Hand-over after visiting an event-flying company. They drop flower petals over weddings and rallies, and build and mend their field equipment in their own workshop. They want an eight-rotor octocopter whose body looks like a light twin-engined helicopter, with a shrouded tail fan and a swept fin. Guests should recognise it from the ground, so the body must be at least 1 m long. They want it yellow.

**Quantity:** 30 a year.

**Load:** rated payload 3 kg, for pressed flower heads. The usual load is loose petals: at least 8 litres, about 1 kg. With that it must hover for 12 minutes. The load leaves in one drop on the pilot's command, and the way out must be fully open within 4 seconds.

**Size:** ready to fly, it must stand inside a 1.6 m circle and under a 0.5 m shelf in their van. Take-off mass with full payload is at most 12 kg.

**Use:** dry weather, from level mown grass or paving, with no separate stand. Petals are often damp and must be kept away from live parts. The tail gets bumped, so its end must take a 20 N push in any direction.

**Turnaround:** fresh battery and fresh petals in three minutes, without tools. A damaged motor must be changed on site with hand tools and no soldering.

**Must fit:** their six-cell 22.2 V, 16 Ah packs, 195 x 76 x 66 mm, 1.95 kg. Their bench supplies end in XT60 plugs. They want to set up the electronics from these with no rotor able to turn.

**Cost:** a middle-priced tool. It has to earn its keep, but it isn't a toy.

**Maker:** a small equipment workshop with machining, sheet work, joinery, plastics and paint, and the usual outside suppliers for castings, mouldings, composites, springs, textiles, printed parts and electronics.

The designer's answer:

**What the load asks of eight rotors**

I budget 6.65 kg without petals, so 9.65 kg with the full 3 kg, or 95 N. Each rotor gives 23 N at full power. Eight give 184 N, 1.9 times the weight, which leaves enough for control.

Fourteen-inch propellers (356 mm) on a 1,050 mm motor circle stand 402 mm apart, with 46 mm between tips. Sixteen-inch ones with the same gap need a circle of about 1,180 mm and sweep almost 1,590 mm. That just fits the 1.6 m limit, but it lengthens every arm for thrust I don't need.

The motors are rated at 0.25 N·m and peak at 0.55. Torque follows thrust, so hover takes 0.55 x 9.4/23 = 0.22 N·m with 1 kg of petals and 0.28 with 3 kg. The second is above the continuous rating.

**A hub that carries the flight loads**

The arms could run into a load-bearing body, but then a cracked skin would weaken the arms' roots. I join the arms in a separate hub and hang the body, with the battery in it, underneath.

Each arm is a 25 x 23 mm carbon tube, held in two split clamps 44 mm apart between two plates. Thrust bends it at the outer clamp: 23 N x 417 mm = 9.6 N·m over 435 mm³ is 22 MPa. The inner clamp takes 23 x 420/44 = 220 N.

The plates are 2 mm phenolic laminate. Carbon would be stiffer, but it conducts, and the soldered power board sits 3 mm above the lower plate. Clamps and motor mounts are milled from 6061-T6. Both clamp halves are the same piece, so 960 a year come from one program. A spring pin at each end of the tube keeps the motor upright.

**One opening for the whole load**

The bin is the straight middle of the cabin, centred under the hub, so dropping the load hardly moves the centre of mass lengthwise or sideways. It holds 9.3 litres. Its whole floor is one 4 mm plywood flap, and 60° sills at both sides shed damp petals toward it.

Two half-flaps would hang less deep, but they need two hinges, two pulls and a seal down the middle. A single flap swings 80° and, with the arm for its cord, hangs about 200 mm below ground level, so it must be shut before landing.

Three kilograms put 30 N x 88 mm = 2.6 N·m on the hinge, far too much for a standard servo on a lever. A cord to an arm 211 mm from the hinge needs only 13 N, including the flap's weight and opening spring. On the drum's 8.4 mm radius that is 0.11 N·m, against 0.4 rated. The stroke takes 268 mm of cord, or 1,830° of the servo's six turns: 3.1 s at 600°/s. Stalled, the servo pulls 1.0 N·m / 8.4 mm = 119 N. The cord is rated for 500 N, but the 2 mm arm is too thin: 119 N x 29 mm over 19 mm³ at the flap's edge is 180 MPa, and 5052-H32 may yield at 160. At 2.5 mm it would see 116 MPa, so it must be made that thick. The screw eyes are to be tested.

**Battery as the bin's lid**

A battery in the nose would pull the centre of mass about 60 mm forward. I put it in a drawer above the bin, close under the hub. The drawer slides out of the left wall, and the bin is filled through the same opening. Its tray is the bin's lid and parts the petals from the live side. Two thumb screws hold it.

A bare pack would have to be bolted to its fuse at every change. So each pack keeps its own drawer, with fuse and plug, and is bolted in once, on the bench. It is charged there too, outside the craft, through an adapter lead from the plug to their charger. Two drawers and the lead come with each craft, and further drawers can be ordered for further packs.

**The cabin as landing gear**

Legs would stand beside the falling petals and spoil the likeness. Instead, four sponge strips lie under the sills, which pass the landing into plywood end walls. The track is only 224 mm over the strips, and the keel clears the ground by 5 mm.

**Hanging the body**

Payload, drawer and body come to about 6.9 kg. At full thrust, 184 N / 9.65 kg = 19 m/s², so they pull 130 N: 65 N on each of two aluminium side hangers. Four clamp bolts run on through posts into the roof frame, 182 mm apart lengthwise. A 20 N push up or down at the tail's end, 727 mm from the hub axis, puts 20 x 727/182 = 80 N on a pair, 40 N a bolt.

**Making thirty bodies**

Laying up 60 glass half-shells a year is too much hand work, and injection tools won't pay back. I vacuum-form two halves in 1 mm ABS. Belly and roof slope 3° to the seam for release. Thin ABS needs a skeleton, so laser-cut plywood frames lock together with tenons and back the seam. Sills, servo cradle and hollow tail are sintered nylon, where ribs and closed curves cost no tooling. Plywood near the bin is to be varnished where it isn't painted; the model names only the paint so far.

**Power and leads**

Hover draws an estimated 56 A with 1 kg and 77 A with 3 kg. Full power draws 184 A, 23 % more than a 150 A main fuse is rated for, so the plus lead runs through a 200 A slow one. Both heavy leads, 8 AWG in silicone, end in an anti-spark plug outside the cabin, which is also the hard cut. At 184 A they make 184² x 0.0021 Ω = 71 W a metre, which warms their 75 g of copper by 2.5 K a second. That is 25 K in ten seconds, so full power is for bursts no longer than that.

A main fuse that passes 200 A can't guard one arm's thin feed. Each arm therefore has its own 30 A fuse on the board, above its 23 A peak. Each arm's feed runs inside its tube to a speed controller under the motor mount. Keyed plugs at both ends of the controller let a motor be changed without solder: four screws hold the motor and two its propeller. The bench socket feeds only the 5 V converters.

The flight controller rides on four soft dampers: 1.6 N/mm under 50 g sways at 28 Hz, well under the rotors' 70 to 125 Hz.

**Order of building and service**

Solder the board on the bench, varnish it with the fuse clips masked, press in the arms' fuses and fix it to the lower plate. Lay in clamps and arms, plug the feeds, and close with the upper plate. Glue the frames and tail into the right shell, then add the left shell, flap, roof frame and winch. Lower the hub with its arms onto the body. Fit two hanger bolts, and reach the four roof nuts through the drawer's opening. Drawer, dome and propellers go on last.

**Check**

- 3 kg payload: thrust, flap and winch carry it. Continuous hover is missed, at 0.28 N·m against 0.25, so full loads are for short flights. The motors must be rated for hover at the 12 kg limit, 14.7 N a rotor: 0.55 x 14.7/23 = 0.35 N·m. Stators 20 mm high instead of 14 would give about 0.25 x 20/14 = 0.36, but eight such motors weigh some 0.3 kg more, so motor and weight have to be settled together.
- 8 litres: met, 9.3.
- 12 minutes with 1 kg: missed on the drawn weight. 80 % of 16 Ah at 56 A gives 13.7 minutes at the budgeted mass. But the drawn pieces come to about 7.3 kg and their leads to some 0.3, which is 0.9 kg over the budget and leaves about 11.6 minutes. With 3 kg it is 10 at the budgeted mass. Twelve minutes allow 64 A, so any gain beyond 0.7 kg must be pared off. The stronger motors add some 0.3 kg and the second winch about 0.1, so 0.9 + 0.3 + 0.1 - 0.7 = 0.6 kg has to go. Where it can go is still to be worked out, and a weighed craft must prove it.
- Open within 4 s: met, 3.1 s at the servo's rated speed.
- Load out in one drop: to be tested. The right wall's plywood frame has windows only above the tray: lower ones would save 34 g, but leave 3 mm ledges where damp petals can stay.
- 1.6 m circle: met. The tail reaches 727 mm from the centre, a 1,454 mm circle.
- 0.5 m height: met, 407 mm.
- Body over 1 m: met, 1,197 mm.
- Yellow: met, by paint on cabin, flap and tail.
- Likeness: open. Shrouded fan and swept fin are drawn, but nothing suggests two engines yet. Cowls or painted intakes must be added, and the company asked whether guests would recognise it.
- 12 kg: not shown yet. The budget gives 9.65 kg. Leads and heavier pieces add about 0.9 kg, which cuts thrust to 1.8 times the weight and puts hover with 1 kg of petals right at the present motors' rating. Stronger motors and second winch make it 10.95 kg, only 9 % under the limit on estimates, so it has to be weighed.
- 20 N at the tail: 3 MPa at the boom's root, where sintered nylon bears about 45. The glued joints are to be tested.
- Level grass or paving: to be tested, because of the narrow track and low keel.
- Damp petals: the tray has 0.5 mm of play at its edges and slots for the straps, so it holds petals back but isn't watertight. To be tested.
- Three-minute turnaround without tools: a second loaded drawer goes in without tools, at about eleven turns for each thumb screw. Two screws out and in make 44 turns, or 44 s at one a second. With about a minute for plug, drawers and petals that is 1.7 minutes. To be timed.
- Motor change, bench supply: met. Spare motors need their plugs soldered on beforehand. A motor that has blown its arm's fuse needs a new fuse too: dome and flight controller come off, and pliers must reach it through the upper plate's window. That is to be tested.
- Their packs: the size is met, but each pack in use needs a drawer of its own.
- Cost: not costed. Parts and hours must be priced before release, and the company asked what it would pay.

I can't accept one more weak spot. The servo has no brake, so a dead servo can leave the flap hanging at landing. A second winch with its own cord and 5 V supply must be able to hold and shut it alone. Its place on the right wall, the way of its cord and what happens when one of the two drums jams are still to be worked out.

The model below still lacks the stronger motors, the second winch, the thicker cord arm, the varnish on the plywood, the signs of two engines and the saving in weight. Its release waits for these, a weighed craft, the pricing, the company's answers and the tests named above.

design.py (build123d, millimetres) builds the pieces and their assembly, and ends with product, the parts list, where each made piece names the folder of its shop programs. Part 1 of 3:

FILE: design.py
"""Flower-dropping octocopter with a helicopter body. x to the nose, y to the left, z up."""

import math
from functools import cache

from build123d import *


def sin(degrees):
    return math.sin(math.radians(degrees))


def cos(degrees):
    return math.cos(math.radians(degrees))


def tan(degrees):
    return math.tan(math.radians(degrees))


def polar(r, degrees):
    return r * cos(degrees), r * sin(degrees)


def corners(x, y):
    return [(x, y), (-x, y), (-x, -y), (x, -y)]


UP = (Align.CENTER, Align.CENTER, Align.MIN)
DOWN = (Align.CENTER, Align.CENTER, Align.MAX)
GLUE, SEAM, BREAK = 0.1, 0.16, 0.3  # bond line, the one between the shells, broken edge
M3_CLEAR, M4_CLEAR, PILOT = 3.2, 4.5, 2.3

# Arms
ARM_Z, MOTOR_R = 304, 525
ARM_ANGLES = [22.5 + 45 * k for k in range(8)]
TUBE_D, TUBE_BORE, TUBE_FROM, TUBE_L = 25, 23, 56, 430
CLAMP_W, CLAMP_H, CLAMP_T, CLAMP_GAP = 38, 30, 6, 1
CLAMP_R, BOLT_Y = (61, 105), 15.5
DOWEL_D, DOWEL_L, DOWEL_WALL, DOWEL_PLAY = 2, 4, 0.4, 0.2  # spring pin that keeps tube and motor upright; it ends flush with the bore
BUSH_BORE, BUSH_L, BUSH_RIM = 17, 3, 1  # keeps the leads off the tube's sawn mouth
BAND_R, BAND_L = 307, 61  # heading tape, by which the pilot tells nose from tail
RING_R, RING_L, RING_PITCH, RINGS, TAPE = 388, 14, 16.5, 4, 0.25

# Motor mount, measured from the motor's axis on the tube's centre line
MOUNT_X, MOUNT_Y, MOUNT_H = (-69, -25), (-15.5, 19), 30
MOUNT_BORE, MOUNT_LEAD, MOUNT_SLIT, MOUNT_BEVELS = TUBE_D + 0.05, 0.5, 1, (7, 5)
TUBE_STOP = TUBE_FROM + TUBE_L - MOTOR_R
WIRE_BORE, WIRE_SLOT_X, WIRE_SLOT_R = 18, (-38, -22), 3.5
PINCH_X, PINCH_SEAT, PINCH_NOTCH, MOUNT_DOWEL_X = (-59, -50), 7, 6.5, -54.5
SEAT_Z, SEAT_T, SEAT_HALF, SEAT_CORNER, SEAT_HOLE, SEAT_NECK, SEAT_ROUND = -2, 5, 22, 12, 12, 3, 8
ESC, ESC_X, LEAD_D = (40, 25, 7), -63, 3  # leads of 16 AWG in silicone
ARM_PLUG, ARM_NOSE, ARM_PLUG_Y, ARM_PLUG_GRIP = (8, 12, 5.5), (6, 10, 4), 4.8, 0.04  # keyed three-pole plug at each end of the speed controller
TIE_X, TIE_W, TIE_T = (-66, -46), 3, 1

# Motor, size 4014, and its 14 x 5.5 inch propeller
MOTOR_D, MOTOR_H, MOTOR_BASE_T, SHAFT_D = 44, 32, 6, 4
MOTOR_HOLES = [polar(12.5, 45 + 90 * k) for k in range(4)]  # standard motor face: four M3 on a 25 circle
STATOR_D, STATOR_Z, STATOR_H, STATOR_BORE, TEETH, POLES = 39, 10, 14, 14, 12, 14
BEARING_D, BEARING_W, BEARING_Z = 11, 4, (1.5, 21)
PROP_HUB_D, PROP_HUB_T, PROP_HOLES = 20, 5, [(-6, 0), (6, 0)]  # standard propeller face: 4 bore, two M3 12 apart
CAP = (22, 12, 2)
BLADE_ANGLES = [104, 164, 20, 72, 115, 144, 122, 66]
BLADE = [  # radius, chord ahead of the axis, chord behind it, pitch angle, thickness, rise
    (8.5, 5, 5, 0, 4.4, 0), (18, 8, 9, 13, 4, 0), (34, 13, 16, 22, 3.4, 1), (58, 16, 21, 20, 3, 2), (88, 15, 19, 14, 2.6, 3),
    (120, 12, 16, 10.5, 2.1, 4), (150, 9, 12, 8.5, 1.6, 5), (171, 6, 8, 7.5, 1.2, 6), (178, 2, 5, 7, 0.8, 6)]

# Hub
PLATE_T, PLATE_R, PLATE_FINGER, PLATE_CORNER = 2, 112, 23, 3
LOWER_Z, UPPER_Z = ARM_Z - CLAMP_H / 2 - PLATE_T, ARM_Z + CLAMP_H / 2  # undersides of the plates
FLOOR_Z, ROOF_Z = LOWER_Z + PLATE_T, UPPER_Z + PLATE_T  # their upper faces
NOTCH_R, NOTCH_W = 86, 34
WINDOW_R, WINDOW = 83, (24, 16, 4)
TONGUE_X, TONGUE_W, TONGUE_WINDOWS_X, TONGUE_WINDOW = 168, 44, (116, 146), (22, 26, 4)
LEAD_WINDOW, VENT_D = (36, 72, 10), 36
PILLARS = [polar(105, 39), polar(105, -39)]
DOME_R, DOME_SUNK, DOME_H, DOME_RIM, DOME_T = 69, 3, 63, 77.5, 1.1
POST_H = 10
DOME_POSTS = [polar(73.5, 45 + 90 * k) for k in range(4)]
DOME_Z = ROOF_Z + POST_H
DOME_TOP_HOLE, DOME_SIDE_HOLE, DOME_SIDE_AT = 12, 4, (-83, 22)  # bearing and elevation of the side hole
GPS_D, GPS_BASE_D, GPS_BASE_H, GPS_CAP_H = 49, 43, 9, 4

# Electrics
DAMPERS, DAMPER_D, DAMPER_H, DAMPER_WALL = corners(34, 15), 10, 8, 0.6  # hollow balls of 0.4 N/mm: the 50 g on them sway at 28 Hz, the rotors turn at 70 to 125
DAMPER_NECK, DAMPER_BORE, DAMPER_LIP = 5, 3, (7, 1)
FC, FC_TRAY, FC_TRAY_WINDOW = (54, 39, 17), (80, 42, 6), (30, 18, 4)
FC_Z = ROOF_Z + DAMPER_H + PLATE_T
FC_PORTS = {"motors": (0, FC[1] / 2, 90), "power": (0, -FC[1] / 2, -90), "radio": (FC[0] / 2, -9, 0), "buzzer": (FC[0] / 2, 9, 0), "satellite": (-FC[0] / 2, 0, 180)}
PORT, PORT_Z, PLUG_OUT = (4, 12, 4), 9, 3
RECEIVER, RECEIVER_Y, BUZZER_D, BUZZER_H, BUZZER_Y = (36, 17, 10), -46.5, 17, 8, 46.5
PDB_R, PDB_T, PDB_GAP, PDB_HOLES = 48, 2, 3, [(21, 21), (0, 42), (-36, 0), (-21, -21), (21, -21)]
PDB_TOP = FLOOR_Z + PDB_GAP + PDB_T
ESC_PAD_R, ESC_PAD_Y, SIGNAL_PAD_R, LEAD_DRILL, MAIN_DRILL = 39, 5, 33, 2.2, 5
ARM_FUSE, ARM_FUSE_R = (12, 5, 17), 15  # they stand in a ring on the board, one toward each arm
MAIN_BEARING, AUX_BEARING, AUX_LEAD_D, AUX_TIE_R, AUX_TIE_W, AUX_TIE_Y = 135, 225, 3.4, 86, 2.4, 4.45
PDB_PADS = {"plus": polar(42, MAIN_BEARING), "minus": polar(30, MAIN_BEARING), "motors": (0, 32), "power": (0, -32), "servo": (0, -41), "sensor": (-23, 1),
            "telemetry": (3.5, -46), "aux plus": polar(45, AUX_BEARING), "aux minus": polar(38, AUX_BEARING)}
MAIN_TURN = Rot(0, 0, MAIN_BEARING - 180)  # the main socket lies along -x of this frame, above the drawer's rear end
MAIN_PLUG, MAIN_NOSE, MAIN_X, MAIN_POLE, MAIN_LEAD_D = (24, 14, 29), (12, 10, 17), -94, 6, 6
MAIN_SCREWS, HOLDER_T, HOLDER_FOOT, HOLDER_SLOT = [(-90, -14.5), (-90, 14.5)], 2, (10, 4), (21, 8)
SENSOR, SENSOR_X = (8, 18, 16.5), -75

# Plugs on the right wall, in its coordinates
SERVO_SOCKET, SERVO_PLUG, SERVO_NOSE, SERVO_LEAD_T = (18, 10, 5), (10, 8, 4), (8, 7.6, 2.8), 1.2
SERVO_SOCKET_AT, SERVO_SOCKET_TURN = (32, 274), 123
AUX_PLUG, AUX_NOSE, AUX_AT, AUX_TURN = (20, 18, 10), (8, 14, 7), (-112, 216), 62

# Cabin. Rows: x, keel, crown, half width at the floor, lean of the side, rounding of chine and shoulder in per cent
SKIN, SIDE, LEAN, RIM_Z, BAY = 1, 122, 6, 276, 132
DRAFT = 3  # the belly falls and the roof rises to the seam
MIDSHIP = (5, 300, SIDE, LEAN, 7, 10)
NOSE = [(BAY, *MIDSHIP), (162, 5, 289, 121, 6, 7, 22), (202, 5, 258, 119, 6, 8, 38), (260, 5, 243, 114, 6, 9, 54), (330, 6, 223, 103, 6, 14, 70),
        (390, 11, 192, 85, 6, 28, 82), (435, 22, 153, 60, 5, 55, 90), (458, 37, 120, 37, 3, 78, 92), (467, 54, 99, 20, 2, 90, 92), (470, 68, 84, 8, 1, 92, 92)]
REAR = [(-BAY, *MIDSHIP), (-158, 6, 291, 118, 6.5, 8, 11), (-188, 15, 277, 107, 8, 10, 12), (-225, 51, 258, 90, 9, 14, 14),
        (-265, 94, 238, 72, 8, 26, 24), (-305, 127, 214, 54, 6, 60, 44)]
WALL = Plane((0, -SIDE, 0), x_dir=(1, 0, 0), z_dir=(0, -cos(LEAN), sin(LEAN)))  # the right wall: x forward, y up along it, z out of it
LEFT_WALL = Plane(Rot(0, 0, 180) * WALL.location)
HANGER_W, HANGER_T, HANGER_BEND, HANGER_IN, HANGER_FOOT = 42, 2, 2, 68, 263
HANGER_SCREWS, HANGER_SLOT, HANGER_BOLT_V = [(-11, 76), (11, 76)], (6, 3.4), 272  # slots: each leg is set to its wall at a trial fit of the bare plate
PAD, PAD_AT = (54, 22, 10), corners(90, 72)
STUD_HOLE, STUD_EAR, STUD_WASHER = 4, (44, 22, 8), (7, M3_CLEAR, 0.5)  # four long clamp bolts also hold the roof, on posts, against pitching
STRIP, STRIP_X, STRIP_Y = (116, 16, 10), 92, 104  # sponge rubber under the sills and formers; the keel stands 5 clear of the ground

# Plywood frames
PLY, TENON, TENON_PLAY = 3, 24, 0.1
BIN = BAY - PLY
FRAME_V, FRAME_TENONS_V, RAIL_V, RAIL_TENON = (30, 277), (104, 259), 260, (268, 12)
FRAME_WINDOWS = {(-92, 227): (50, 62, 10), (3, 227): (74, 42, 10), (86, 224): (62, 36, 10)}  # all above the tray: in the bin their edges would hold petals
NUT_BARREL, NUT_FLANGE, NUT_PLAY, NUT_EAR, SCREW_RELIEF = 5.4, 14, 0.1, (36, 24, 6), 7
ROOF_TENON_Y, HATCH_X, HATCH_W, HATCH_CORNER = 73, (-170, 123), 110, 16
KNEE_X, KNEE_L, KNEE_H, KNEE_TIP = 78, 40, 16, 4
SPINE_T, SPINE_DEPTH, SPINE_END, SPINE_TIP = 6, 8, -262, -174  # the shells' edges are glued onto the spines, 3 wide each

# Petal bin of 9.3 litres, between the formers and under the drawer. Its whole floor is the flap
MOUTH_Y, MOUTH_CORNER = 95, 2  # half the opening in the belly
FLAP_Z, FLAP_T, FLAP_SWING, FLAP_PLAY, FLAP_HEEL, FLAP_CORNER = 9, 4, 80, 1, 1.5, 3
HINGE_R, HINGE_L, HINGE_PIN, KNUCKLES, LEAF_W, LEAF_T, LEAF_PLAY = 2, 250, 2, 10, 16, 1, 0.2
HINGE_Y, HINGE_Z = 88, FLAP_Z + FLAP_T + HINGE_R
HINGE_SCREWS = [(x, 10) for x in (-99, -33, 33, 99)]
SILL_SLOPE, SILL_T, SILL_LAND, SILL_BAYS, SILL_FOOT, SILL_BOSS = 60, 1.2, 1, 7, (112, 13), (7, 10)
SILL_PEGS, PEG_D = [(104, 21), (109, 35)], 5
SLOPE = Plane(Location((0, HINGE_Y, HINGE_Z), (SILL_SLOPE, 0, 0)))  # through the hinge's pin: y up the left sill, z into the bin

# Battery drawer in the left wall. Its tray is the bin's lid: the bin is filled while the drawer is out
TRAY_Z, TRAY_PLAY, TRAY_TENON_X, DRAWER_Z, DRAWER_TRAVEL = 184, 0.5, 45, (182, 258), 210
RUNNER, RUNNER_TENON_Y, RUNNER_Z = (8, 184), 55, (TRAY_Z - PLY, TRAY_Z + PLY + TRAY_PLAY)
FRONT_V, FRONT_CORNER, FRONT_WINDOW, FRONT_WINDOW_V = (160, 263), 6, (18, 36, 4), 212  # the main plug passes through the window
THUMB_X, THUMB_V, THUMB_HEAD, THUMB_L = 96, 171, (16, 3.5), 12
CHEEK_X, CHEEK_Y, CHEEK_H, CHEEK_TOP, CHEEK_TENON_Y, CHEEK_TENON_V = 115, (-10, 55), 10, 246, 20, 226
BATTERY, FUSE, FUSE_AT = (195, 76, 66), (22, 42, 26), (-98, 42)
BATTERY_X = CHEEK_X - BATTERY[0] / 2  # it lies against the front cheek
STRAP_X, STRAP_W, STRAP_T, STRAP_SLOT, GRIP = (BATTERY_X - 46, BATTERY_X + 46), 20, 1.5, (22, 3), (26, 68, 1)

# Cabin door, in the wall's coordinates. It stays shut, and carries the winch
DOOR_U, DOOR_V, DOOR_CORNER, DOOR_T, DOOR_GAP = (-56, 104), (36, 200), 2.5, 1.5, 2
DOOR_MID = (sum(DOOR_U) / 2, sum(DOOR_V) / 2)
DOOR_SIZE = (DOOR_U[1] - DOOR_U[0], DOOR_V[1] - DOOR_V[0])
DOOR_FACE = DOOR_T - SKIN
LEAD_SLOT, LEAD_IN, LEAD_OUT = (10, 5), (-19, 193), (64, 266)  # the servo's lead goes in and out here; its plug passes
SIGHT_AT, SIGHT_GROMMET, GROMMET_LIP = (-50, 234), (14, 10, 6), 1.2  # flange, hole and bore; it lets air into the battery's bay

# Winch, measured from the servo's shaft, in the plane of its ears
SERVO, SERVO_OFFSET, SERVO_ABOVE, SERVO_NUB = (40, 20, 37), 10, 10, 20  # standard servo: ear holes 48 x 10, 6 spline
EAR_T, EAR_L, EAR_HOLES = 2.5, 54, corners(24, 5)
DRUM_CORE, DRUM_D, DRUM_Z, DRUM_W, DRUM_RIM, GUARD_GAP, GUARD_T = 16, 20, 16.5, 6, 1, 0.3, 1
CRADLE_T, CRADLE_POST, CRADLE_GUSSET, BOSS_H, CRADLE_SCREWS = 2, 8, 8, 8.5, [(-34, -13), (22, -13)]
SERVO_AT = (5, 161, DOOR_FACE + CRADLE_T + SERVO[1] / 2)
SERVO_PLANE = Plane((0, 0, 0), x_dir=(-1, 0, 0), z_dir=(0, 1, 0))
EYE_WIRE, EYE_R, EYE_SHANK, EYE_PILOT, EYE_CLEAR = 2.5, 2.75, 8, 2, 3
UPPER_EYE, LOWER_EYE, CORD_D = (CRADLE_SCREWS[1][0], DRUM_Z), (14, 24), 0.8  # on the cradle; on the wall, above the chine
CORD_ARM, CORD_Y, CORD_HOLE, CORD_ARM_SCREWS = (12, 68, 2), -123, 3, [(0, 39), (0, 58)]  # reaches from under the flap to the chine, where its tip shows
CORD_ARM_SWELL, CORD_ARM_TAPER, CORD_ARM_BLEND = 30, 18, 6  # widest under the flap's edge, over which a stalled winch bends it

# Tail. Rows: station, from, to, half thickness, fullness (0.55 is an ellipse)
TAIL_T, TAIL_Z, BOOM_D, BOOM_END, COLLAR_T, SPIGOT_L, KEY_W = 1, 166, (60, 54), -527, 2, 16, 4
WEB_L, WEB_T = 50, 1.2
SHROUD = [(BOOM_END, 139, 193, 27, 0.55), (-545, 127, 204, 27, 0.66), (-568, 111, 224, 27, 0.82), (-604, 100, 236, 27, 0.88), (-640, 110, 226, 27, 0.84),
          (-664, 130, 204, 24, 0.68), (-680, 145, 185, 17, 0.58), (-691, 155, 173, 9, 0.55), (-694, 160, 168, 4, 0.55)]
FIN = [(190, -668, -548, 24, 0.68), (219, -682, -563, 23, 0.66), (249, -694, -591, 18, 0.62), (294, -711, -634, 11, 0.6), (336, -727, -674, 7, 0.6), (341, -727, -680, 4, 0.6)]
KEEL, KEEL_T = [(-560, 122), (-621, 74), (-689, 102), (-672, 154)], 10
FAN_AT, FAN_D, FAN_L, FAN_HUB = (-604, 169), 90, 50, 32
FAN_BLADES, FAN_PITCH, FAN_CHORD, FAN_BLADE_Z = 14, 38, 22, 12


# ---------------------------------------------------------------- lofted forms

def even(rows, count, level=False):
    """Rows at even steps, on curves that pass through the given ones and never overshoot; level: they start parallel to the axis."""
    steps = [math.hypot(b[0] - a[0], max(abs(v - u) for u, v in zip(a[1:4], b[1:4]))) for a, b in zip(rows, rows[1:])]
    rates = [[(v - u) / h for u, v in zip(a, b)] for a, b, h in zip(rows, rows[1:], steps)]
    first = [rates[0][0], *(0 if level else r for r in rates[0][1:])]
    slopes = [first, *([2 * p * q / (p + q) if p * q > 0 else 0 for p, q in zip(a, b)] for a, b in zip(rates, rates[1:])), rates[-1]]
    out = []
    for i in range(count):
        s, k = i * sum(steps) / (count - 1), 0
        while k < len(steps) - 1 and s > steps[k]:
            s, k = s - steps[k], k + 1
        t, h = s / steps[k], steps[k]
        weights = ((1 + 2 * t) * (1 - t) ** 2, t * t * (3 - 2 * t), t * (1 - t) ** 2 * h, t * t * (t - 1) * h)
        out.append([sum(w * v for w, v in zip(weights, values)) for values in zip(rows[k], rows[k + 1], slopes[k], slopes[k + 1])])
    return out


def blend(start, corner, end, fullness=0.55):
    return Edge.make_bezier(start, start + (corner - start) * fullness, end + (corner - end) * fullness, end)


def cabin_outline(keel, crown, width, lean, chine, shoulder, inset=(0, 0, 0), past=None):
    """The cabin across: belly, chine, flat side, shoulder and roof. With past, only the left half, run on so far beyond the seam."""
    keel, crown, width = keel + inset[0], crown - inset[1], width - inset[2] / cos(lean)
    rise, slope, reach = tan(DRAFT), tan(lean), past or 0
    low, high = (width - keel * slope) / (1 + rise * slope), (width - crown * slope) / (1 - rise * slope)
    bottom, bilge = Vector(-reach, keel - reach * rise), Vector(low, keel + low * rise)
    top, eave = Vector(-reach, crown + reach * rise), Vector(high, crown - high * rise)
    side, less = eave - bilge, inset[2] * 0.8
    a = bilge + (bottom - bilge).normalized() * (low * chine / 100 - less)
    b = bilge + side.normalized() * (side.length * chine / 200 - less)
    c = eave - side.normalized() * (side.length * shoulder / 200 - less)
    d = eave + (top - eave).normalized() * (high * shoulder / 100 - less)
    half = [Edge.make_line(bottom, a), blend(a, bilge, b), Edge.make_line(b, c), blend(c, eave, d), Edge.make_line(d, top)]
    return Wire(half + ([e.mirror(Plane.YZ) for e in half[::-1]] if past is None else [Edge.make_line(top, bottom)]))


def cabin_sections(rows, depth, past=None, closed=False):
    """Sections at that depth under the skin; a closed end also draws back by the depth."""
    rows, wires = even(rows, 26, level=True), []
    for k, (x, *row) in enumerate(rows):
        a, b = rows[max(k - 1, 0)], rows[min(k + 1, len(rows) - 1)]
        waist = b[3] - a[3] - (tan(b[4]) - tan(a[4])) * (row[0] + row[1]) / 2
        slopes = [math.degrees(math.atan2(abs(change), abs(b[0] - a[0]))) * (k > 0) for change in (b[1] - a[1], b[2] - a[2], waist)]
        back = closed * sum(map(sin, slopes)) / 3
        wires.append(Plane.YZ.offset(x - depth * back) * cabin_outline(*row, [depth * (1 - back * sin(s)) / cos(s) for s in slopes], past))
    return wires


@cache
def half_cabin(depth=0, past=0):
    """The left half of the cabin as a solid: rear cone, straight bay and nose."""
    rear, nose = cabin_sections(REAR, depth, past), cabin_sections(NOSE, depth, past, closed=True)
    return Solid.extrude(Face(rear[0]), (2 * BAY, 0, 0)).fuse(Solid.make_loft(rear), Solid.make_loft(nose))


def streamlined(rows, plane, depth=0):
    """A smooth solid through oval sections on offsets of the plane; with depth, the room inside it, open at the first row."""
    rows, wires = even(rows, 20), []
    for k, (at, low, high, half, fullness) in enumerate(rows):
        a, b = rows[max(k - 1, 0)], rows[min(k + 1, len(rows) - 1)]
        run = b[0] - a[0]
        under = [depth * min(math.hypot(1, (b[i] - a[i]) / run), 1.6) for i in (1, 2, 3)]
        low, high, half, mid = low + under[0], high - under[1], half - under[2], (low + high) / 2
        at -= math.copysign(depth, run) * (k == len(rows) - 1)
        ring = [Vector(*p) for p in ((0, low), (half, low), (half, mid), (half, high), (0, high), (-half, high), (-half, mid), (-half, low), (0, low))]
        wires.append(plane.offset(at) * Wire([blend(*ring[i:i + 3], fullness) for i in (0, 2, 4, 6)]))
    return Solid.make_loft(wires)


# ---------------------------------------------------------------- cabin

@cache
def shell():
    with BuildPart() as part:
        add(half_cabin())
        add(half_cabin(SKIN, 1), mode=Mode.SUBTRACT)
        split(bisect_by=Plane.XY.offset(RIM_Z - GLUE), keep=Keep.BOTTOM)
        split(bisect_by=Plane.YZ.offset(REAR[-1][0] + GLUE), keep=Keep.TOP)
        split(bisect_by=Plane.ZX.offset(SEAM / 2), keep=Keep.TOP)
        extrude(belly_mouth(), HINGE_Z, mode=Mode.SUBTRACT)
    return part.part


def belly_mouth():  # the opening that the flap shuts, seen from above
    with BuildSketch() as sketch:
        RectangleRounded(2 * BIN, 2 * MOUTH_Y, MOUTH_CORNER)
    return sketch.sketch


def drawer_opening():  # in the left wall, seen square from the side
    with BuildSketch() as sketch:
        with Locations((0, sum(DRAWER_Z) / 2)):
            RectangleRounded(2 * BIN, DRAWER_Z[1] - DRAWER_Z[0], MOUTH_CORNER)
    return sketch.sketch


def right_openings():
    """The door's opening and the slot for the servo's lead, seen square from the side."""
    with BuildSketch() as sketch:
        with Locations((DOOR_MID[0], DOOR_MID[1] * cos(LEAN))):
            RectangleRounded(DOOR_SIZE[0], DOOR_SIZE[1] * cos(LEAN), DOOR_CORNER)
        with Locations((LEAD_OUT[0], LEAD_OUT[1] * cos(LEAN))):
            RectangleRounded(*LEAD_SLOT, MOUTH_CORNER)
    return sketch.sketch


LEFT_HOLES = [((0, HANGER_BOLT_V), M4_CLEAR), ((-THUMB_X, THUMB_V), M4_CLEAR), ((THUMB_X, THUMB_V), M4_CLEAR)]
RIGHT_HOLES = [((0, HANGER_BOLT_V), M4_CLEAR), (SIGHT_AT, SIGHT_GROMMET[1]), (LOWER_EYE, EYE_CLEAR)]


def make_left_shell():
    with BuildPart() as part:
        add(shell())
        extrude(Plane.XZ * drawer_opening(), -SIDE, mode=Mode.SUBTRACT)
        for spot, d in LEFT_HOLES:
            with Locations(LEFT_WALL * Pos(*spot)):
                Hole(d / 2, 2 * SKIN)
    return part.part


def make_right_shell():
    with BuildPart() as part:
        add(shell().mirror(Plane.XZ))
        extrude(Plane.XZ * right_openings(), SIDE, mode=Mode.SUBTRACT)
        for spot, d in RIGHT_HOLES:
            with Locations(WALL * Pos(*spot)):
                Hole(d / 2, 2 * SKIN)
    return part.part


def wall_y(z, depth=0):
    """Half the cabin's width in the bay, at that height and depth under the skin."""
    return SIDE - z * tan(LEAN) - depth / cos(LEAN)


def bay_face():
    return Face(cabin_outline(*MIDSHIP, [SKIN + GLUE] * 3))


def across_wall(side, v, depth):
    """In a cross section: the place so far up the left (1) or right (-1) wall and so deep under the skin, y up along the wall."""
    seat = WALL.from_local_coords((0, v, -depth))
    return Location((-side * seat.Y, seat.Z), side * LEAN)


def former(spine_at):  # an end wall of the bin
    play = 2 * TENON_PLAY
    with BuildPart() as part:
        with BuildSketch():
            add(bay_face())
            split(bisect_by=Plane.XZ.offset(-RIM_Z), keep=Keep.TOP)
            with Locations((-ROOF_TENON_Y, RIM_Z), (ROOF_TENON_Y, RIM_Z)):
                Rectangle(TENON / 2, 2 * PLY)
            for side, v, length in [*((-1, v, TENON) for v in FRAME_TENONS_V), (1, *RAIL_TENON), (1, THUMB_V, TENON)]:
                with Locations(across_wall(side, v, SKIN)):
                    Rectangle(2 * PLY + play, length + play, mode=Mode.SUBTRACT)
            with Locations(*[(side * RUNNER_TENON_Y, z + PLY / 2) for side in (-1, 1) for z in RUNNER_Z]):
                Rectangle(TENON + play, PLY + play, mode=Mode.SUBTRACT)
            with Locations(*[(side * y, z) for side in (-1, 1) for y, z in SILL_PEGS]):
                Circle((PEG_D + play) / 2, mode=Mode.SUBTRACT)
            with Locations(*[(0, z) for z in spine_at]):
                Rectangle(SPINE_T + play, 2 * SPINE_DEPTH + play, mode=Mode.SUBTRACT)
        extrude(amount=PLY)
    return part.part


SPINE_KEEL = MIDSHIP[0] + (SKIN + GLUE) + SPINE_T / 2 * tan(DRAFT)


def make_front_former():
    return former((SPINE_KEEL, RIM_Z))


def make_rear_former():
    return former((SPINE_KEEL,))


def spine_ring(start, end):
    """A band inside the seam, all round the cabin's side view between two stations."""
    view = Plane.XZ.to_local_coords(section(half_cabin(SKIN + GLUE), Plane.ZX.offset(SPINE_T / 2)).face().translate((0, -SPINE_T / 2, 0)))
    with BuildSketch() as sketch:
        with Locations(((start + end) / 2, RIM_Z / 2)):
            Rectangle(end - start, RIM_Z)
        add(view, mode=Mode.INTERSECT)
        offset(amount=-SPINE_DEPTH, mode=Mode.SUBTRACT)
    return sketch.sketch


def make_nose_spine():  # backs the seam round the nose
    ring = spine_ring(BIN - 2 * SPINE_DEPTH, NOSE[-1][0])
    with BuildPart() as part:
        with BuildSketch():
            add(ring)
            split(bisect_by=Plane.YZ.offset(BIN), keep=Keep.TOP)
        extrude(amount=SPINE_T)
    return part.part


def make_rear_spine():  # backs the seam between the bay, the boom's plug and the roof
    ring = spine_ring(SPINE_END, 2 * SPINE_DEPTH - BIN)
    with BuildPart() as part:
        with BuildSketch():
            add(ring)
            split(bisect_by=Plane.YZ.offset(-BIN), keep=Keep.BOTTOM)
            with Locations((SPINE_TIP, TAIL_Z)):
                Rectangle(BAY, BAY, align=Align.MIN, mode=Mode.SUBTRACT)
        extrude(amount=SPINE_T)
    return part.part


def cradle_screws():
    return [(SERVO_AT[0] + x, SERVO_AT[1] + y) for x, y in CRADLE_SCREWS]


def make_door_frame():
    with BuildPart() as part:
        with BuildSketch():
            with Locations((0, sum(FRAME_V) / 2)):
                Rectangle(2 * BIN, FRAME_V[1] - FRAME_V[0])
            with Locations(*[(0, v) for v in FRAME_TENONS_V]):
                Rectangle(2 * BAY, TENON)
            for middle, window in FRAME_WINDOWS.items():
                with Locations(middle):
                    RectangleRounded(*window, mode=Mode.SUBTRACT)
            with Locations((0, HANGER_BOLT_V)):
                RectangleRounded(*NUT_EAR)
                Circle(NUT_BARREL / 2 + NUT_PLAY, mode=Mode.SUBTRACT)
            with Locations(SIGHT_AT):
                Circle(SIGHT_GROMMET[1] / 2, mode=Mode.SUBTRACT)
            with Locations(LEAD_IN, LEAD_OUT):
                RectangleRounded(*LEAD_SLOT, MOUTH_CORNER, mode=Mode.SUBTRACT)
            with Locations(*cradle_screws()):
                Circle(M3_CLEAR / 2, mode=Mode.SUBTRACT)
        extrude(amount=PLY)
    return part.part


def make_roof_rail():  # over the drawer
    with BuildPart() as part:
        with BuildSketch():
            with Locations((0, (RAIL_V + FRAME_V[1]) / 2)):
                Rectangle(2 * BIN, FRAME_V[1] - RAIL_V)
            with Locations((0, RAIL_TENON[0])):
                Rectangle(2 * BAY, RAIL_TENON[1])
            with Locations((0, HANGER_BOLT_V)):
                RectangleRounded(*NUT_EAR)
                Circle(NUT_BARREL / 2 + NUT_PLAY, mode=Mode.SUBTRACT)
        extrude(amount=PLY)
    return part.part


def make_drawer_rail():  # under the drawer; it carries the nuts of the thumb screws
    with BuildPart() as part:
        with BuildSketch():
            Rectangle(2 * BAY, TENON)
            with Locations((-THUMB_X, 0), (THUMB_X, 0)):
                Circle(NUT_BARREL / 2 + NUT_PLAY, mode=Mode.SUBTRACT)
        extrude(amount=PLY)
    return part.part


def make_nut_doubler():  # second layer of wood round the tee nut's barrel
    with BuildPart() as part:
        with BuildSketch():
            RectangleRounded(*NUT_EAR)
            Circle(NUT_BARREL / 2 + NUT_PLAY, mode=Mode.SUBTRACT)
        extrude(amount=PLY)
    return part.part


def make_roof_frame():
    rim = section(half_cabin(), Plane.XY.offset(RIM_Z)).face().translate((0, 0, -RIM_Z))
    with BuildPart() as part:
        with BuildSketch():
            add(rim)
            mirror(about=Plane.XZ)
            with Locations((sum(HATCH_X) / 2, 0)):
                RectangleRounded(HATCH_X[1] - HATCH_X[0], HATCH_W, HATCH_CORNER, mode=Mode.SUBTRACT)
            with Locations(*roof_studs()):
                RectangleRounded(*STUD_EAR)
                Circle(STUD_HOLE / 2, mode=Mode.SUBTRACT)
            with Locations(*corners(BAY - PLY / 2, ROOF_TENON_Y)):
                Rectangle(PLY + 2 * TENON_PLAY, TENON / 2 + 2 * TENON_PLAY, mode=Mode.SUBTRACT)
            with Locations(*[(0, side * wall_y(RIM_Z)) for side in (-1, 1)]):
                Rectangle(HANGER_W + 4, 2 * (SKIN + 2 * PLY + 2), mode=Mode.SUBTRACT)  # room for the hangers and the ears that they are bolted to
            with Locations((SERVO_SOCKET_AT[0], -wall_y(RIM_Z))):
                Rectangle(SERVO_SOCKET[0] + 2, 2 * SKIN, mode=Mode.SUBTRACT)  # and for the servo's socket
            with Locations(*hanger_screws()):
                Circle(SCREW_RELIEF / 2, mode=Mode.SUBTRACT)
        extrude(amount=PLY)
    return part.part


def make_roof_knee():  # props the roof beside a post of the hub
    top, foot = wall_y(RIM_Z, SKIN + PLY), wall_y(RIM_Z - KNEE_H, SKIN + PLY)
    with BuildPart() as part:
        with BuildSketch():
            Polygon((top, 0), (top - KNEE_L, 0), (top - KNEE_L, -KNEE_TIP), (foot - KNEE_TIP, -KNEE_H), (foot, -KNEE_H), align=None)
        extrude(amount=PLY)
    return part.part


def make_roof_pad():
    """Drawn at its free thickness: roof and hub squeeze it by a fifth."""
    with BuildPart() as part:
        with BuildSketch():
            RectangleRounded(*PAD[:2], 3)
        extrude(amount=PAD[2])
    return part.part


def make_rub_strip():
    with BuildPart() as part:
        with BuildSketch():
            SlotOverall(*STRIP[:2])
        extrude(amount=STRIP[2])
    return part.part


def make_hanger():
    """An angle: the flange lies under the hub, the leg on the left wall."""
    inner = LOWER_Z - HANGER_T
    foot, heel = Vector(wall_y(HANGER_FOOT), HANGER_FOOT), Vector(wall_y(inner), inner)
    out = Vector(cos(LEAN), sin(LEAN)) * HANGER_T
    with BuildPart() as part:
        with BuildSketch(Plane.YZ) as profile:
            Polygon((HANGER_IN, inner), heel, foot, foot + out, (wall_y(LOWER_Z, -HANGER_T), LOWER_Z), (HANGER_IN, LOWER_Z), align=None)
            fillet(profile.vertices().sort_by_distance(heel)[0], HANGER_BEND)
            fillet(profile.vertices().group_by(Axis.Y)[-1].sort_by(Axis.X)[-1], HANGER_BEND + HANGER_T)
        extrude(amount=HANGER_W / 2, both=True)
        with BuildSketch(Plane.XY.offset(LOWER_Z)):
            with Locations(*HANGER_SCREWS):
                SlotOverall(*HANGER_SLOT, rotation=90)
        extrude(amount=-HANGER_T, mode=Mode.SUBTRACT)
        with Locations(LEFT_WALL * Pos(0, HANGER_BOLT_V, HANGER_T)):
            Hole(M4_CLEAR / 2, HANGER_T)
    return part.part


# ---------------------------------------------------------------- tail

def make_tail_boom():
    root, spigot = REAR[-1][0], BOOM_D[1] / 2 - 2 * TAIL_T - 2 * GLUE
    with BuildPart() as room:
        add(Solid.make_loft(cabin_sections(REAR, SKIN + 2 * GLUE + 1.2 * TAIL_T)[-6:]))
        with BuildSketch(Plane.XY.offset(TAIL_Z)):
            bore = spigot - 1.4 * TAIL_T
            Polygon((root, BOOM_D[0] / 2 - TAIL_T), (BOOM_END + 5, BOOM_D[1] / 2 - TAIL_T), (BOOM_END + 2, bore),
                    (BOOM_END - SPIGOT_L, bore), (BOOM_END - SPIGOT_L, 0), (root, 0), align=None)
        revolve(axis=Axis((0, 0, TAIL_Z), (1, 0, 0)))
        with Locations((root, 0, TAIL_Z)):
            Box(WEB_L, WEB_T, 2 * SIDE, mode=Mode.SUBTRACT)  # crossed webs take a knock on the tail past the flat collar
            Box(WEB_L, 2 * SIDE, WEB_T, mode=Mode.SUBTRACT)
    with BuildPart() as part:
        add(Solid.make_loft(cabin_sections(REAR, SKIN + 2 * GLUE)[-6:]))  # plug, glued between the shells
        extrude(Face(cabin_sections(REAR, 0)[-1]), COLLAR_T, dir=(-1, 0, 0))
        with BuildSketch(Plane.XY.offset(TAIL_Z)):
            Polygon((root - COLLAR_T, BOOM_D[0] / 2), (BOOM_END, BOOM_D[1] / 2), (BOOM_END, spigot), (BOOM_END - SPIGOT_L + 0.5, spigot), (BOOM_END - SPIGOT_L, spigot - 0.5),
                    (BOOM_END - SPIGOT_L, 0), (root - COLLAR_T, 0), align=None)
        revolve(axis=Axis((0, 0, TAIL_Z), (1, 0, 0)))
        add(room.part, mode=Mode.SUBTRACT)
        with Locations((BOOM_END - SPIGOT_L, 0, TAIL_Z + spigot)):
            Box(SPIGOT_L, KEY_W + 4 * GLUE, 6, mode=Mode.SUBTRACT)  # keyway that sets the fin upright
    return part.part


def make_tail_fin():
    upright = Plane((0, 0, 0), x_dir=(0, -1, 0), z_dir=(0, 0, 1))
    duct, socket = Location((FAN_AT[0], 0, FAN_AT[1]), (90, 0, 0)), BOOM_D[1] / 2 - 2 * TAIL_T
    along = Plane((BOOM_END, 0, TAIL_Z), x_dir=(0, 1, 0), z_dir=(-1, 0, 0))
    with BuildSketch(Plane.XZ) as keel:
        Polygon(*KEEL, align=None)
        fillet(keel.vertices(), 5)
    with BuildPart() as room:
        add(streamlined(SHROUD, Plane.YZ, TAIL_T))
        add(streamlined(FIN, upright, TAIL_T))
        extrude(offset(keel.sketch, -1.2 * TAIL_T), KEEL_T / 2 - TAIL_T, both=True)
        with Locations(duct):
            Cylinder(FAN_D / 2 + TAIL_T, 2 * FAN_L, mode=Mode.SUBTRACT)
        split(bisect_by=along.offset(4), keep=Keep.TOP)
        with Locations(along):
            Cylinder(socket + TAIL_T, SPIGOT_L - 2, align=UP, mode=Mode.SUBTRACT)
    with BuildPart() as part:
        extrude(keel.sketch, KEEL_T / 2, both=True)
        fillet(part.edges().filter_by(Axis.Y, reverse=True), 1.5)
        add(streamlined(SHROUD, Plane.YZ))
        add(streamlined(FIN, upright))
        add(room.part, mode=Mode.SUBTRACT)
        with Locations(duct):
            Cylinder(FAN_D / 2, 2 * FAN_L, mode=Mode.SUBTRACT)
        with Locations(along):
            Cylinder(socket, SPIGOT_L, align=UP, mode=Mode.SUBTRACT)
        with Locations((BOOM_END - SPIGOT_L + 4.5, 0, TAIL_Z + socket - 0.5)):
            Box(5, KEY_W, 2)  # key
    return part.part


def make_dummy_fan():
    rim = FAN_D / 2 - 2 * GLUE
    with BuildPart() as part:
        with BuildSketch():
            Circle(rim)
            Circle(rim - TAIL_T, mode=Mode.SUBTRACT)
        extrude(amount=FAN_L / 2, both=True)
        Cylinder(FAN_HUB / 2, FAN_L)
        fillet(part.edges().filter_by(GeomType.CIRCLE).filter_by(lambda e: e.radius < FAN_HUB), 3)
        with PolarLocations(0, FAN_BLADES):
            add(fan_blade())
        Cylinder(FAN_HUB / 2 - 1.2 * TAIL_T, FAN_L - 6, mode=Mode.SUBTRACT)
        with Locations((0, 0, -FAN_L / 2)):
            Cylinder(4, 4, align=UP, mode=Mode.SUBTRACT)  # drain on the far side
    return part.part


def fan_blade():
    with BuildPart() as blade:
        with BuildSketch(Plane.YZ.offset(FAN_HUB / 4)):
            with Locations((0, FAN_BLADE_Z)):
                Rectangle(TAIL_T, FAN_CHORD, rotation=FAN_PITCH)
        extrude(amount=FAN_D / 2)
        Cylinder(FAN_D / 2 - 0.7 * TAIL_T, FAN_L, mode=Mode.INTERSECT)
    return blade.part


# ---------------------------------------------------------------- bin and flap

def slope_y(z, under=0):
    """Half the bin's width at that height on a sill, so far under its face."""
    return HINGE_Y + (HINGE_R + under) / sin(SILL_SLOPE) + (z - HINGE_Z) / tan(SILL_SLOPE)


def sill_outline(lip, depth):
    """A sill across: its lip lies at that height, and its slope ends on a wall that deep under the skin."""
    top = (wall_y(0, depth + GLUE) - SILL_LAND - slope_y(0)) / (tan(LEAN) + 1 / tan(SILL_SLOPE))
    tip = slope_y(lip + SILL_LAND)
    with BuildSketch() as sketch:
        Polygon((MOUTH_Y, 0), (SIDE, 0), (SIDE, top), (slope_y(top), top), (tip, lip + SILL_LAND), (tip, lip), (MOUTH_Y, lip), align=None)
        add(bay_face(), mode=Mode.INTERSECT)
    return sketch.sketch


def sill(lip, depth):
    """Sheds the petals toward the flap, and takes the landing from the rub strips to the formers. Ribbed, and open toward the wall."""
    (foot_y, foot_z), inner, high = SILL_FOOT, MOUTH_Y + SILL_T, FRAME_TENONS_V[0]
    knee, pitch = HINGE_Z + (inner - slope_y(HINGE_Z, SILL_T)) * tan(SILL_SLOPE), (2 * BIN - 2 * SILL_T) / SILL_BAYS
    with BuildPart() as part:
        extrude(Plane.YZ * sill_outline(lip, depth), BIN, both=True)
        with BuildSketch(*[Plane.YZ.offset((k - (SILL_BAYS - 1) / 2) * pitch) for k in range(SILL_BAYS)]):
            Polygon((inner, foot_z), (foot_y, foot_z), (foot_y, 0), (slope_y(high, SILL_T), 0), (slope_y(high, SILL_T), high), (inner, knee), align=None)
        extrude(amount=(pitch - SILL_T) / 2, both=True, mode=Mode.SUBTRACT)
        with BuildSketch(Plane.YZ.offset(BIN), Plane.YZ.offset(-BAY)):
            with Locations(*SILL_PEGS):
                Circle(PEG_D / 2)
        extrude(amount=PLY)
        chamfer([e for k in (0, -1) for e in part.edges().group_by(Axis.X)[k]], BREAK)
    return part.part


def make_hinge_sill():
    ridge = LEAF_W + LEAF_PLAY
    with BuildPart() as part:
        add(sill(HINGE_Z, SKIN))
        with BuildSketch(SLOPE * Plane.YZ.location):
            Polygon((ridge, -HINGE_R), (ridge + 6 * LEAF_T, -HINGE_R), (ridge, LEAF_T - HINGE_R), align=None)  # the leaf lies against this ramp
        extrude(amount=BIN, both=True)
        with Locations(*[SLOPE * Pos(x, y, -HINGE_R) for x, y in HINGE_SCREWS]):
            Cylinder(SILL_BOSS[0] / 2, SILL_BOSS[1], align=DOWN)
            Hole(PILOT / 2, SILL_BOSS[1])
    return part.part


def make_stop_sill():  # the flap shuts against its lip
    lip, depth = FLAP_Z + FLAP_T, SKIN + PLY
    with BuildPart() as part:
        add(sill(lip, depth))
        extrude(Plane.YZ.offset(LOWER_EYE[0]) * sill_outline(lip, depth), SILL_BOSS[0] / 2, both=True)  # rib for the cord's eye
        mirror(about=Plane.XZ, mode=Mode.REPLACE)
        with Locations(WALL * Pos(0, FRAME_V[0] - GLUE)):
            Box(2 * BAY, DOOR_SIZE[1], depth + GLUE, align=(Align.CENTER, Align.MIN, Align.MAX), mode=Mode.SUBTRACT)  # rebate for the door frame
        with Locations(WALL * Pos(*LOWER_EYE)):
            Hole(EYE_PILOT / 2, EYE_SHANK + 2)
    return part.part


def make_flap():
    heel, edge = HINGE_Y - FLAP_HEEL, FLAP_PLAY - MOUTH_Y
    with BuildPart() as part:
        with BuildSketch():
            with Locations((0, (heel + edge) / 2)):
                RectangleRounded(2 * (BIN - FLAP_PLAY), heel - edge, FLAP_CORNER)
            with Locations(*[(x, HINGE_Y - y) for x, y in HINGE_SCREWS], *[(LOWER_EYE[0] + x, CORD_Y + y) for x, y in CORD_ARM_SCREWS]):
                Circle(M3_CLEAR / 2, mode=Mode.SUBTRACT)
        extrude(amount=FLAP_T)
    return part.part


def make_cord_arm():
    (width, length, thick), edge = CORD_ARM, FLAP_PLAY - MOUTH_Y - CORD_Y
    flank = [(width / 2, edge - CORD_ARM_TAPER), (CORD_ARM_SWELL / 2, edge), (width / 2, edge + CORD_ARM_TAPER)]
    with BuildPart() as part:
        with BuildSketch() as sketch:
            with Locations((0, CORD_ARM_SCREWS[-1][1] / 2)):
                SlotOverall(length, width, rotation=90)
            Polygon(*flank, *[(-x, y) for x, y in flank[::-1]], align=None)
            fillet(sketch.vertices().filter_by_position(Axis.Y, edge - CORD_ARM_TAPER - 1, edge + CORD_ARM_TAPER + 1), CORD_ARM_BLEND)
            Circle(CORD_HOLE / 2, mode=Mode.SUBTRACT)
            with Locations(*CORD_ARM_SCREWS):
                Circle(M3_CLEAR / 2, mode=Mode.SUBTRACT)
        extrude(amount=thick)
    return part.part


def hinge_leaf(with_pin):  # half a continuous hinge; its spring is left undrawn
    pitch = HINGE_L / KNUCKLES
    with BuildPart() as part:
        with BuildSketch(Plane.XY.offset(-HINGE_R)):
            with Locations((0, LEAF_W)):
                Rectangle(HINGE_L, LEAF_W - HINGE_R - LEAF_PLAY, align=(Align.CENTER, Align.MAX))
            with Locations(*HINGE_SCREWS):
                Circle(M3_CLEAR / 2, mode=Mode.SUBTRACT)
        extrude(amount=LEAF_T)
        with BuildSketch(*[Plane.YZ.offset((k + 0.5) * pitch - HINGE_L / 2) for k in range(0, KNUCKLES, 2)]):
            Circle(HINGE_R)
            with Locations((0, -HINGE_R)):
                Rectangle(2 * HINGE_R, LEAF_T, align=Align.MIN)
        extrude(amount=(pitch - LEAF_PLAY) / 2, both=True)
        with Locations(Plane.YZ):
            if with_pin:
                Cylinder(HINGE_PIN / 2, HINGE_L)
            else:
                Cylinder(HINGE_PIN / 2 + 0.05, HINGE_L, mode=Mode.SUBTRACT)
    return part.part


# ---------------------------------------------------------------- battery drawer

def make_tray_runner():  # two on each former, one under the tray and one over it
    with BuildPart() as part:
        with BuildSketch():
            Rectangle(*RUNNER, align=(Align.MAX, Align.CENTER))
            with Locations((0, -RUNNER_TENON_Y), (0, RUNNER_TENON_Y)):
                Rectangle(2 * PLY, TENON)
        extrude(amount=PLY)
    return part.part


def make_battery_tray():
    near, far, play = wall_y(TRAY_Z + PLY), TRAY_PLAY - wall_y(TRAY_Z + PLY, SKIN + PLY), 2 * TENON_PLAY
    with BuildPart() as part:
        with BuildSketch() as sketch:
            with Locations((0, (near + far) / 2)):
                Rectangle(2 * (BIN - TRAY_PLAY), near - far)
            chamfer(sketch.vertices().group_by(Axis.Y)[0], PLY)  # lead-in
            with Locations((-TRAY_TENON_X, near), (TRAY_TENON_X, near)):
                Rectangle(TENON, 2 * PLY)
            with Locations(*[(side * (CHEEK_X + PLY / 2), CHEEK_TENON_Y) for side in (-1, 1)]):
                Rectangle(PLY + play, TENON + play, mode=Mode.SUBTRACT)
            with Locations(*[(x, side * (BATTERY[1] + STRAP_SLOT[1]) / 2) for x in STRAP_X for side in (-1, 1)]):
                Rectangle(*STRAP_SLOT, mode=Mode.SUBTRACT)
            with Locations(*[(FUSE_AT[0] + side * (FUSE[0] + STRAP_SLOT[1]) / 2, FUSE_AT[1]) for side in (-1, 1)]):
                Rectangle(*STRAP_SLOT, rotation=90, mode=Mode.SUBTRACT)
        extrude(amount=PLY)
    return part.part


def make_tray_cheek():  # braces the drawer's front, and stops the battery endwise
    floor, (tip, knee) = TRAY_Z + PLY, CHEEK_Y
    with BuildPart() as part:
        with BuildSketch():
            Polygon((tip, floor), (wall_y(floor), floor), (wall_y(CHEEK_TOP), CHEEK_TOP), (wall_y(CHEEK_TOP) - CHEEK_H, CHEEK_TOP), (knee, floor + CHEEK_H), (tip, floor + CHEEK_H), align=None)
            with Locations((CHEEK_TENON_Y, floor)):
                Rectangle(TENON, 2 * PLY)
            with Locations(across_wall(1, CHEEK_TENON_V, 0)):
                Rectangle(2 * PLY, TENON)
        extrude(amount=PLY)
    return part.part


def make_drawer_front():  # lies on the left wall, in its coordinates
    play, tray_v = 2 * TENON_PLAY, (TRAY_Z + PLY / 2) / cos(LEAN) - PLY / 2 * tan(LEAN)
    with BuildPart() as part:
        with BuildSketch():
            with Locations((0, sum(FRONT_V) / 2)):
                RectangleRounded(2 * BAY, FRONT_V[1] - FRONT_V[0], FRONT_CORNER)
            with Locations((-TRAY_TENON_X, tray_v), (TRAY_TENON_X, tray_v)):
                Rectangle(TENON + play, PLY * (1 + tan(LEAN)) + play, mode=Mode.SUBTRACT)
            with Locations(*[(side * (CHEEK_X + PLY / 2), CHEEK_TENON_V) for side in (-1, 1)]):
                Rectangle(PLY + play, TENON + play, mode=Mode.SUBTRACT)
            with Locations((-FUSE_AT[0], FRONT_WINDOW_V)):
                RectangleRounded(*FRONT_WINDOW, mode=Mode.SUBTRACT)
            with Locations((-THUMB_X, THUMB_V), (THUMB_X, THUMB_V)):
                Circle(M4_CLEAR / 2, mode=Mode.SUBTRACT)
        extrude(amount=PLY)
    return part.part


def make_grip_pad():  # keeps the battery from sliding in its straps
    with BuildPart() as part:
        with BuildSketch():
            RectangleRounded(*GRIP[:2], 3)
        extrude(amount=GRIP[2])
    return part.part


# ---------------------------------------------------------------- door and winch

def make_door():
    with BuildPart() as part:
        with BuildSketch():
            with Locations(DOOR_MID):
                RectangleRounded(DOOR_SIZE[0] - 2 * DOOR_GAP, DOOR_SIZE[1] - 2 * DOOR_GAP, DOOR_CORNER)
            with Locations(*cradle_screws()):
                Circle(M3_CLEAR / 2, mode=Mode.SUBTRACT)
            with Locations(LEAD_IN):
                RectangleRounded(*LEAD_SLOT, MOUTH_CORNER, mode=Mode.SUBTRACT)
        extrude(amount=DOOR_T)
    return part.part


def make_servo_cradle():
    base, drop, (left, right) = -SERVO[1] / 2 - CRADLE_T, SERVO[2] - SERVO_ABOVE, CRADLE_SCREWS
    post = EAR_HOLES[0][0] - SERVO_OFFSET
    with BuildPart() as part:
        with BuildSketch(Plane.XY.offset(base)):
            with Locations((-SERVO_OFFSET, -drop / 2)):
                RectangleRounded(SERVO[0], drop, 2)
            with Locations((left[0], 0)):
                Rectangle(right[0] - left[0], -right[1], align=(Align.MIN, Align.MAX))
        extrude(amount=CRADLE_T)
        with Locations(*[(s * EAR_HOLES[0][0] - SERVO_OFFSET, -CRADLE_POST / 2, base) for s in (-1, 1)]):
            Box(CRADLE_POST - 0.6, CRADLE_POST, CRADLE_T + SERVO[1] - 1, align=UP)
        with BuildSketch(Plane.XY.offset(base)):
            with Locations(left):
                Circle(CRADLE_POST / 2)
            with Locations((right[0], (right[1] + UPPER_EYE[1]) / 2)):
                SlotCenterToCenter(UPPER_EYE[1] - right[1], CRADLE_POST, rotation=90)  # bar that carries the cord's eye
        extrude(amount=BOSS_H)
        with BuildSketch(Plane.XZ):
            Polygon((post, base), (right[0], base), (right[0], base + BOSS_H), (post, base + BOSS_H + CRADLE_GUSSET), align=None)  # ties the bar to the post beside it
        extrude(amount=CRADLE_POST)
        with Locations(*[(x, y, base) for x, y in CRADLE_SCREWS]):
            Cylinder(PILOT / 2, BOSS_H - 1, align=UP, mode=Mode.SUBTRACT)
        with Locations((*UPPER_EYE, base + BOSS_H)):
            Hole(EYE_PILOT / 2, BOSS_H)
        with Locations(SERVO_PLANE):
            with Locations(*[(SERVO_OFFSET + x, y) for x, y in EAR_HOLES]):
                Hole(PILOT / 2, CRADLE_POST)
    return part.part

def make_servo():
    guard = DRUM_D / 2 + GUARD_GAP
    with BuildPart() as part:
        with Locations((SERVO_OFFSET, 0, SERVO_ABOVE)):
            Box(*SERVO, align=DOWN)
        fillet(part.edges().filter_by(Axis.Z), 1.5)
        with BuildSketch():
            with Locations((SERVO_OFFSET, 0)):
                RectangleRounded(EAR_L, SERVO[1] - 2, 1.5)
                with Locations(*EAR_HOLES):
                    Circle(1.7, mode=Mode.SUBTRACT)
        extrude(amount=EAR_T)
        with Locations((0, 0, SERVO_ABOVE)):
            Cylinder(guard + GUARD_T, DRUM_Z + DRUM_W / 2 + DRUM_RIM - SERVO_ABOVE, align=UP)  # guard, which keeps a slack cord on the drum
        with Locations((0, 0, SERVO_ABOVE + 2)):
            Cylinder(guard, DRUM_Z, align=UP, mode=Mode.SUBTRACT)
            Hole(3.05, 10)
        with Locations(Location((*polar(guard, 150), DRUM_Z), 150)):
            Box(4 * GUARD_T, DRUM_W, DRUM_W, mode=Mode.SUBTRACT)  # the cord leaves here
        with Locations((SERVO_NUB, 0, SERVO_ABOVE)):
            Box(6, 4, 4)  # the lead's grommet
    return part.part


def make_winch_drum():
    with BuildPart() as part:
        with Locations((0, 0, DRUM_Z)):
            Cylinder(DRUM_D / 2, DRUM_W + 2 * DRUM_RIM)
            Cylinder(DRUM_D, DRUM_W, mode=Mode.SUBTRACT)
            Cylinder(DRUM_CORE / 2, DRUM_W)
            Cylinder(3, DRUM_Z - SERVO_ABOVE + 7.9, align=DOWN)
        with Locations(Plane.XY.offset(DRUM_Z + DRUM_W / 2 + DRUM_RIM)):
            with PolarLocations(DRUM_CORE / 2 - 2, 2):
                Hole(CORD_D, DRUM_W / 2)  # the cord is knotted through one of these
    return part.part


def make_cord_eye():
    """A screw eye; its ring lies in XZ."""
    with BuildPart() as part:
        with Locations((0, 0, EYE_R + EYE_WIRE / 2)):
            Torus(EYE_R, EYE_WIRE / 2, rotation=(90, 0, 0))
        with Locations((0, 0, EYE_WIRE / 4)):
            Cylinder(EYE_WIRE / 2 - 0.02, EYE_SHANK + EYE_WIRE / 4, align=DOWN)
    return part.part


# ---------------------------------------------------------------- hub

def clamp_bolts():
    return [(Rot(0, 0, a) * Pos(r, y)).position for a in ARM_ANGLES for r in CLAMP_R for y in (-BOLT_Y, BOLT_Y)]


def roof_studs():
    """The four outer clamp bolts that lie nearest to the corners of the bay."""
    bolt = (Rot(0, 0, ARM_ANGLES[0]) * Pos(CLAMP_R[1], BOLT_Y)).position
    return corners(bolt.X, bolt.Y)


def hub_outline(notches, tongue=False):
    """What both plates share: a finger at each arm, and its four bolt holes."""
    with BuildSketch() as sketch:
        Polygon(*[(Rot(0, 0, a) * Pos(PLATE_R, y)).position for a in ARM_ANGLES for y in (-PLATE_FINGER, PLATE_FINGER)], align=None)
        if tongue:
            Rectangle(TONGUE_X, TONGUE_W, align=(Align.MIN, Align.CENTER))
        with Locations(*[Rot(0, 0, a) * Pos(NOTCH_R, 0) for a in notches]):
            Rectangle(PLATE_R, NOTCH_W, align=(Align.MIN, Align.CENTER), mode=Mode.SUBTRACT)
        fillet(sketch.vertices(), PLATE_CORNER)
        with Locations(*clamp_bolts(), *PILLARS):
            Circle(M3_CLEAR / 2, mode=Mode.SUBTRACT)
    return sketch.sketch


def make_top_plate():
    with BuildPart() as part:
        with BuildSketch():
            add(hub_outline((90, 180, 270), tongue=True))
            with PolarLocations(WINDOW_R, len(ARM_ANGLES), ARM_ANGLES[0]):
                RectangleRounded(*WINDOW, mode=Mode.SUBTRACT)
            RectangleRounded(*LEAD_WINDOW, mode=Mode.SUBTRACT)  # way for the controller's leads
            with Locations(*[(x, 0) for x in TONGUE_WINDOWS_X]):
                RectangleRounded(*TONGUE_WINDOW, mode=Mode.SUBTRACT)
            with Locations(*DOME_POSTS):
                Circle(M3_CLEAR / 2, mode=Mode.SUBTRACT)
            with Locations(*DAMPERS):
                Circle(DAMPER_NECK / 2, mode=Mode.SUBTRACT)
        extrude(amount=PLATE_T)
    return part.part


def hanger_screws():
    return [(x, side * y) for side in (-1, 1) for x, y in HANGER_SCREWS]


def holder_screws():
    return [(MAIN_TURN * Pos(*spot)).position for spot in MAIN_SCREWS]


def tie_holes():
    return [(Rot(0, 0, AUX_BEARING) * Pos(AUX_TIE_R, y)).position for y in (-AUX_TIE_Y, AUX_TIE_Y)]


def make_bottom_plate():
    with BuildPart() as part:
        with BuildSketch():
            add(hub_outline((90, 270)))
            Circle(VENT_D / 2, mode=Mode.SUBTRACT)  # cooling air for the board
            with Locations(*PDB_HOLES, *holder_screws(), *hanger_screws(), *tie_holes()):
                Circle(M3_CLEAR / 2, mode=Mode.SUBTRACT)
            with PolarLocations(CLAMP_R[0], len(ARM_ANGLES), ARM_ANGLES[0]):
                Circle(M3_CLEAR / 2, mode=Mode.SUBTRACT)  # room for the spring pins' tails
        extrude(amount=PLATE_T)
    return part.part


def clamp_profile():
    with BuildSketch() as sketch:
        with Locations((0, CLAMP_GAP / 2)):
            Rectangle(CLAMP_W, (CLAMP_H - CLAMP_GAP) / 2, align=(Align.CENTER, Align.MIN))
        Circle(TUBE_D / 2, mode=Mode.SUBTRACT)
    return sketch.sketch


def make_tube_clamp():
    """The upper half, about the tube's axis z; the lower half is the same piece."""
    with BuildPart() as part:
        extrude(clamp_profile(), CLAMP_T / 2, both=True)
        chamfer(part.edges().filter_by(Axis.Z, reverse=True), BREAK)
        with Locations(Plane.ZX.offset(CLAMP_H / 2)):
            with Locations((0, -BOLT_Y), (0, BOLT_Y)):
                Hole(M3_CLEAR / 2)
            Hole(DOWEL_D / 2)
    return part.part


def dome_profile(depth=0):
    with BuildSketch(Plane.XZ) as profile:
        with Locations((0, -DOME_SUNK)):
            Circle(DOME_R - depth)
        Rectangle(DOME_RIM, DOME_H - depth, align=Align.MIN, mode=Mode.INTERSECT)
    return profile.sketch


def make_dome():
    with BuildPart() as part:
        revolve(dome_profile(), Axis.Z)
        Cylinder(DOME_RIM, DOME_T, align=UP)
        revolve(dome_profile(DOME_T), Axis.Z, mode=Mode.SUBTRACT)
        with Locations(*DOME_POSTS):
            Cylinder(M3_CLEAR / 2, DOME_T, align=UP, mode=Mode.SUBTRACT)
        with Locations((0, 0, DOME_H)):
            Hole(DOME_TOP_HOLE / 2, 2 * DOME_T)
        with Locations(dome_side_hole()):
            Hole(DOME_SIDE_HOLE / 2, 2 * DOME_T)
    return part.part


def dome_side_hole():
    bearing, elevation = DOME_SIDE_AT
    out = Vector(*polar(cos(elevation), bearing), sin(elevation))
    return Plane(Vector(0, 0, -DOME_SUNK) + out * DOME_R, z_dir=out)


def make_controller_tray():
    with BuildPart() as part:
        with BuildSketch():
            RectangleRounded(*FC_TRAY)
            RectangleRounded(*FC_TRAY_WINDOW, mode=Mode.SUBTRACT)
            with Locations(*DAMPERS):
                Circle(DAMPER_NECK / 2, mode=Mode.SUBTRACT)
        extrude(amount=PLATE_T)
    return part.part


def make_socket_holder():  # its back takes the push of the main plug
    (length, width, height), (x, y) = MAIN_PLUG, MAIN_SCREWS[1]
    with BuildPart() as part:
        with BuildSketch():
            with Locations((x, 0)):
                SlotCenterToCenter(2 * y, HOLDER_FOOT[0], rotation=90)
            with Locations(*MAIN_SCREWS):
                Circle(M3_CLEAR / 2 + GLUE, mode=Mode.SUBTRACT)
        extrude(amount=HOLDER_FOOT[1])
        with BuildSketch():
            with Locations((MAIN_X + HOLDER_T / 2, 0)):
                RectangleRounded(length + HOLDER_T, width + 2 * HOLDER_T, 0.5)
        extrude(amount=height)
        with Locations((MAIN_X, 0)):
            Box(length, width + 2 * GLUE, height, align=UP, mode=Mode.SUBTRACT)
        with BuildSketch(Plane.YZ.offset(MAIN_X)):
            with Locations((0, ARM_Z - FLOOR_Z)):
                SlotOverall(*HOLDER_SLOT, rotation=90)  # way for the two leads
        extrude(amount=length, mode=Mode.SUBTRACT)
    return part.part


def arm_pads(angle):
    """Where an arm's plus, minus and pulse leads are soldered to the board."""
    return [tuple((Rot(0, 0, angle) * Pos(r, y)).position)[:2] for r, y in ((ESC_PAD_R, ESC_PAD_Y), (ESC_PAD_R, -ESC_PAD_Y), (SIGNAL_PAD_R, 0))]


def make_power_board():
    with BuildPart() as part:
        with BuildSketch():
            RegularPolygon(PDB_R, 8, major_radius=False)
            with Locations(*PDB_HOLES):
                Circle(M3_CLEAR / 2, mode=Mode.SUBTRACT)
            with Locations(PDB_PADS["plus"], PDB_PADS["minus"]):
                Circle(MAIN_DRILL / 2, mode=Mode.SUBTRACT)
            with Locations(PDB_PADS["aux plus"], PDB_PADS["aux minus"], *[pad for angle in ARM_ANGLES for pad in arm_pads(angle)[:2]]):
                Circle(LEAD_DRILL / 2, mode=Mode.SUBTRACT)
        extrude(amount=PDB_T)
    return part.part
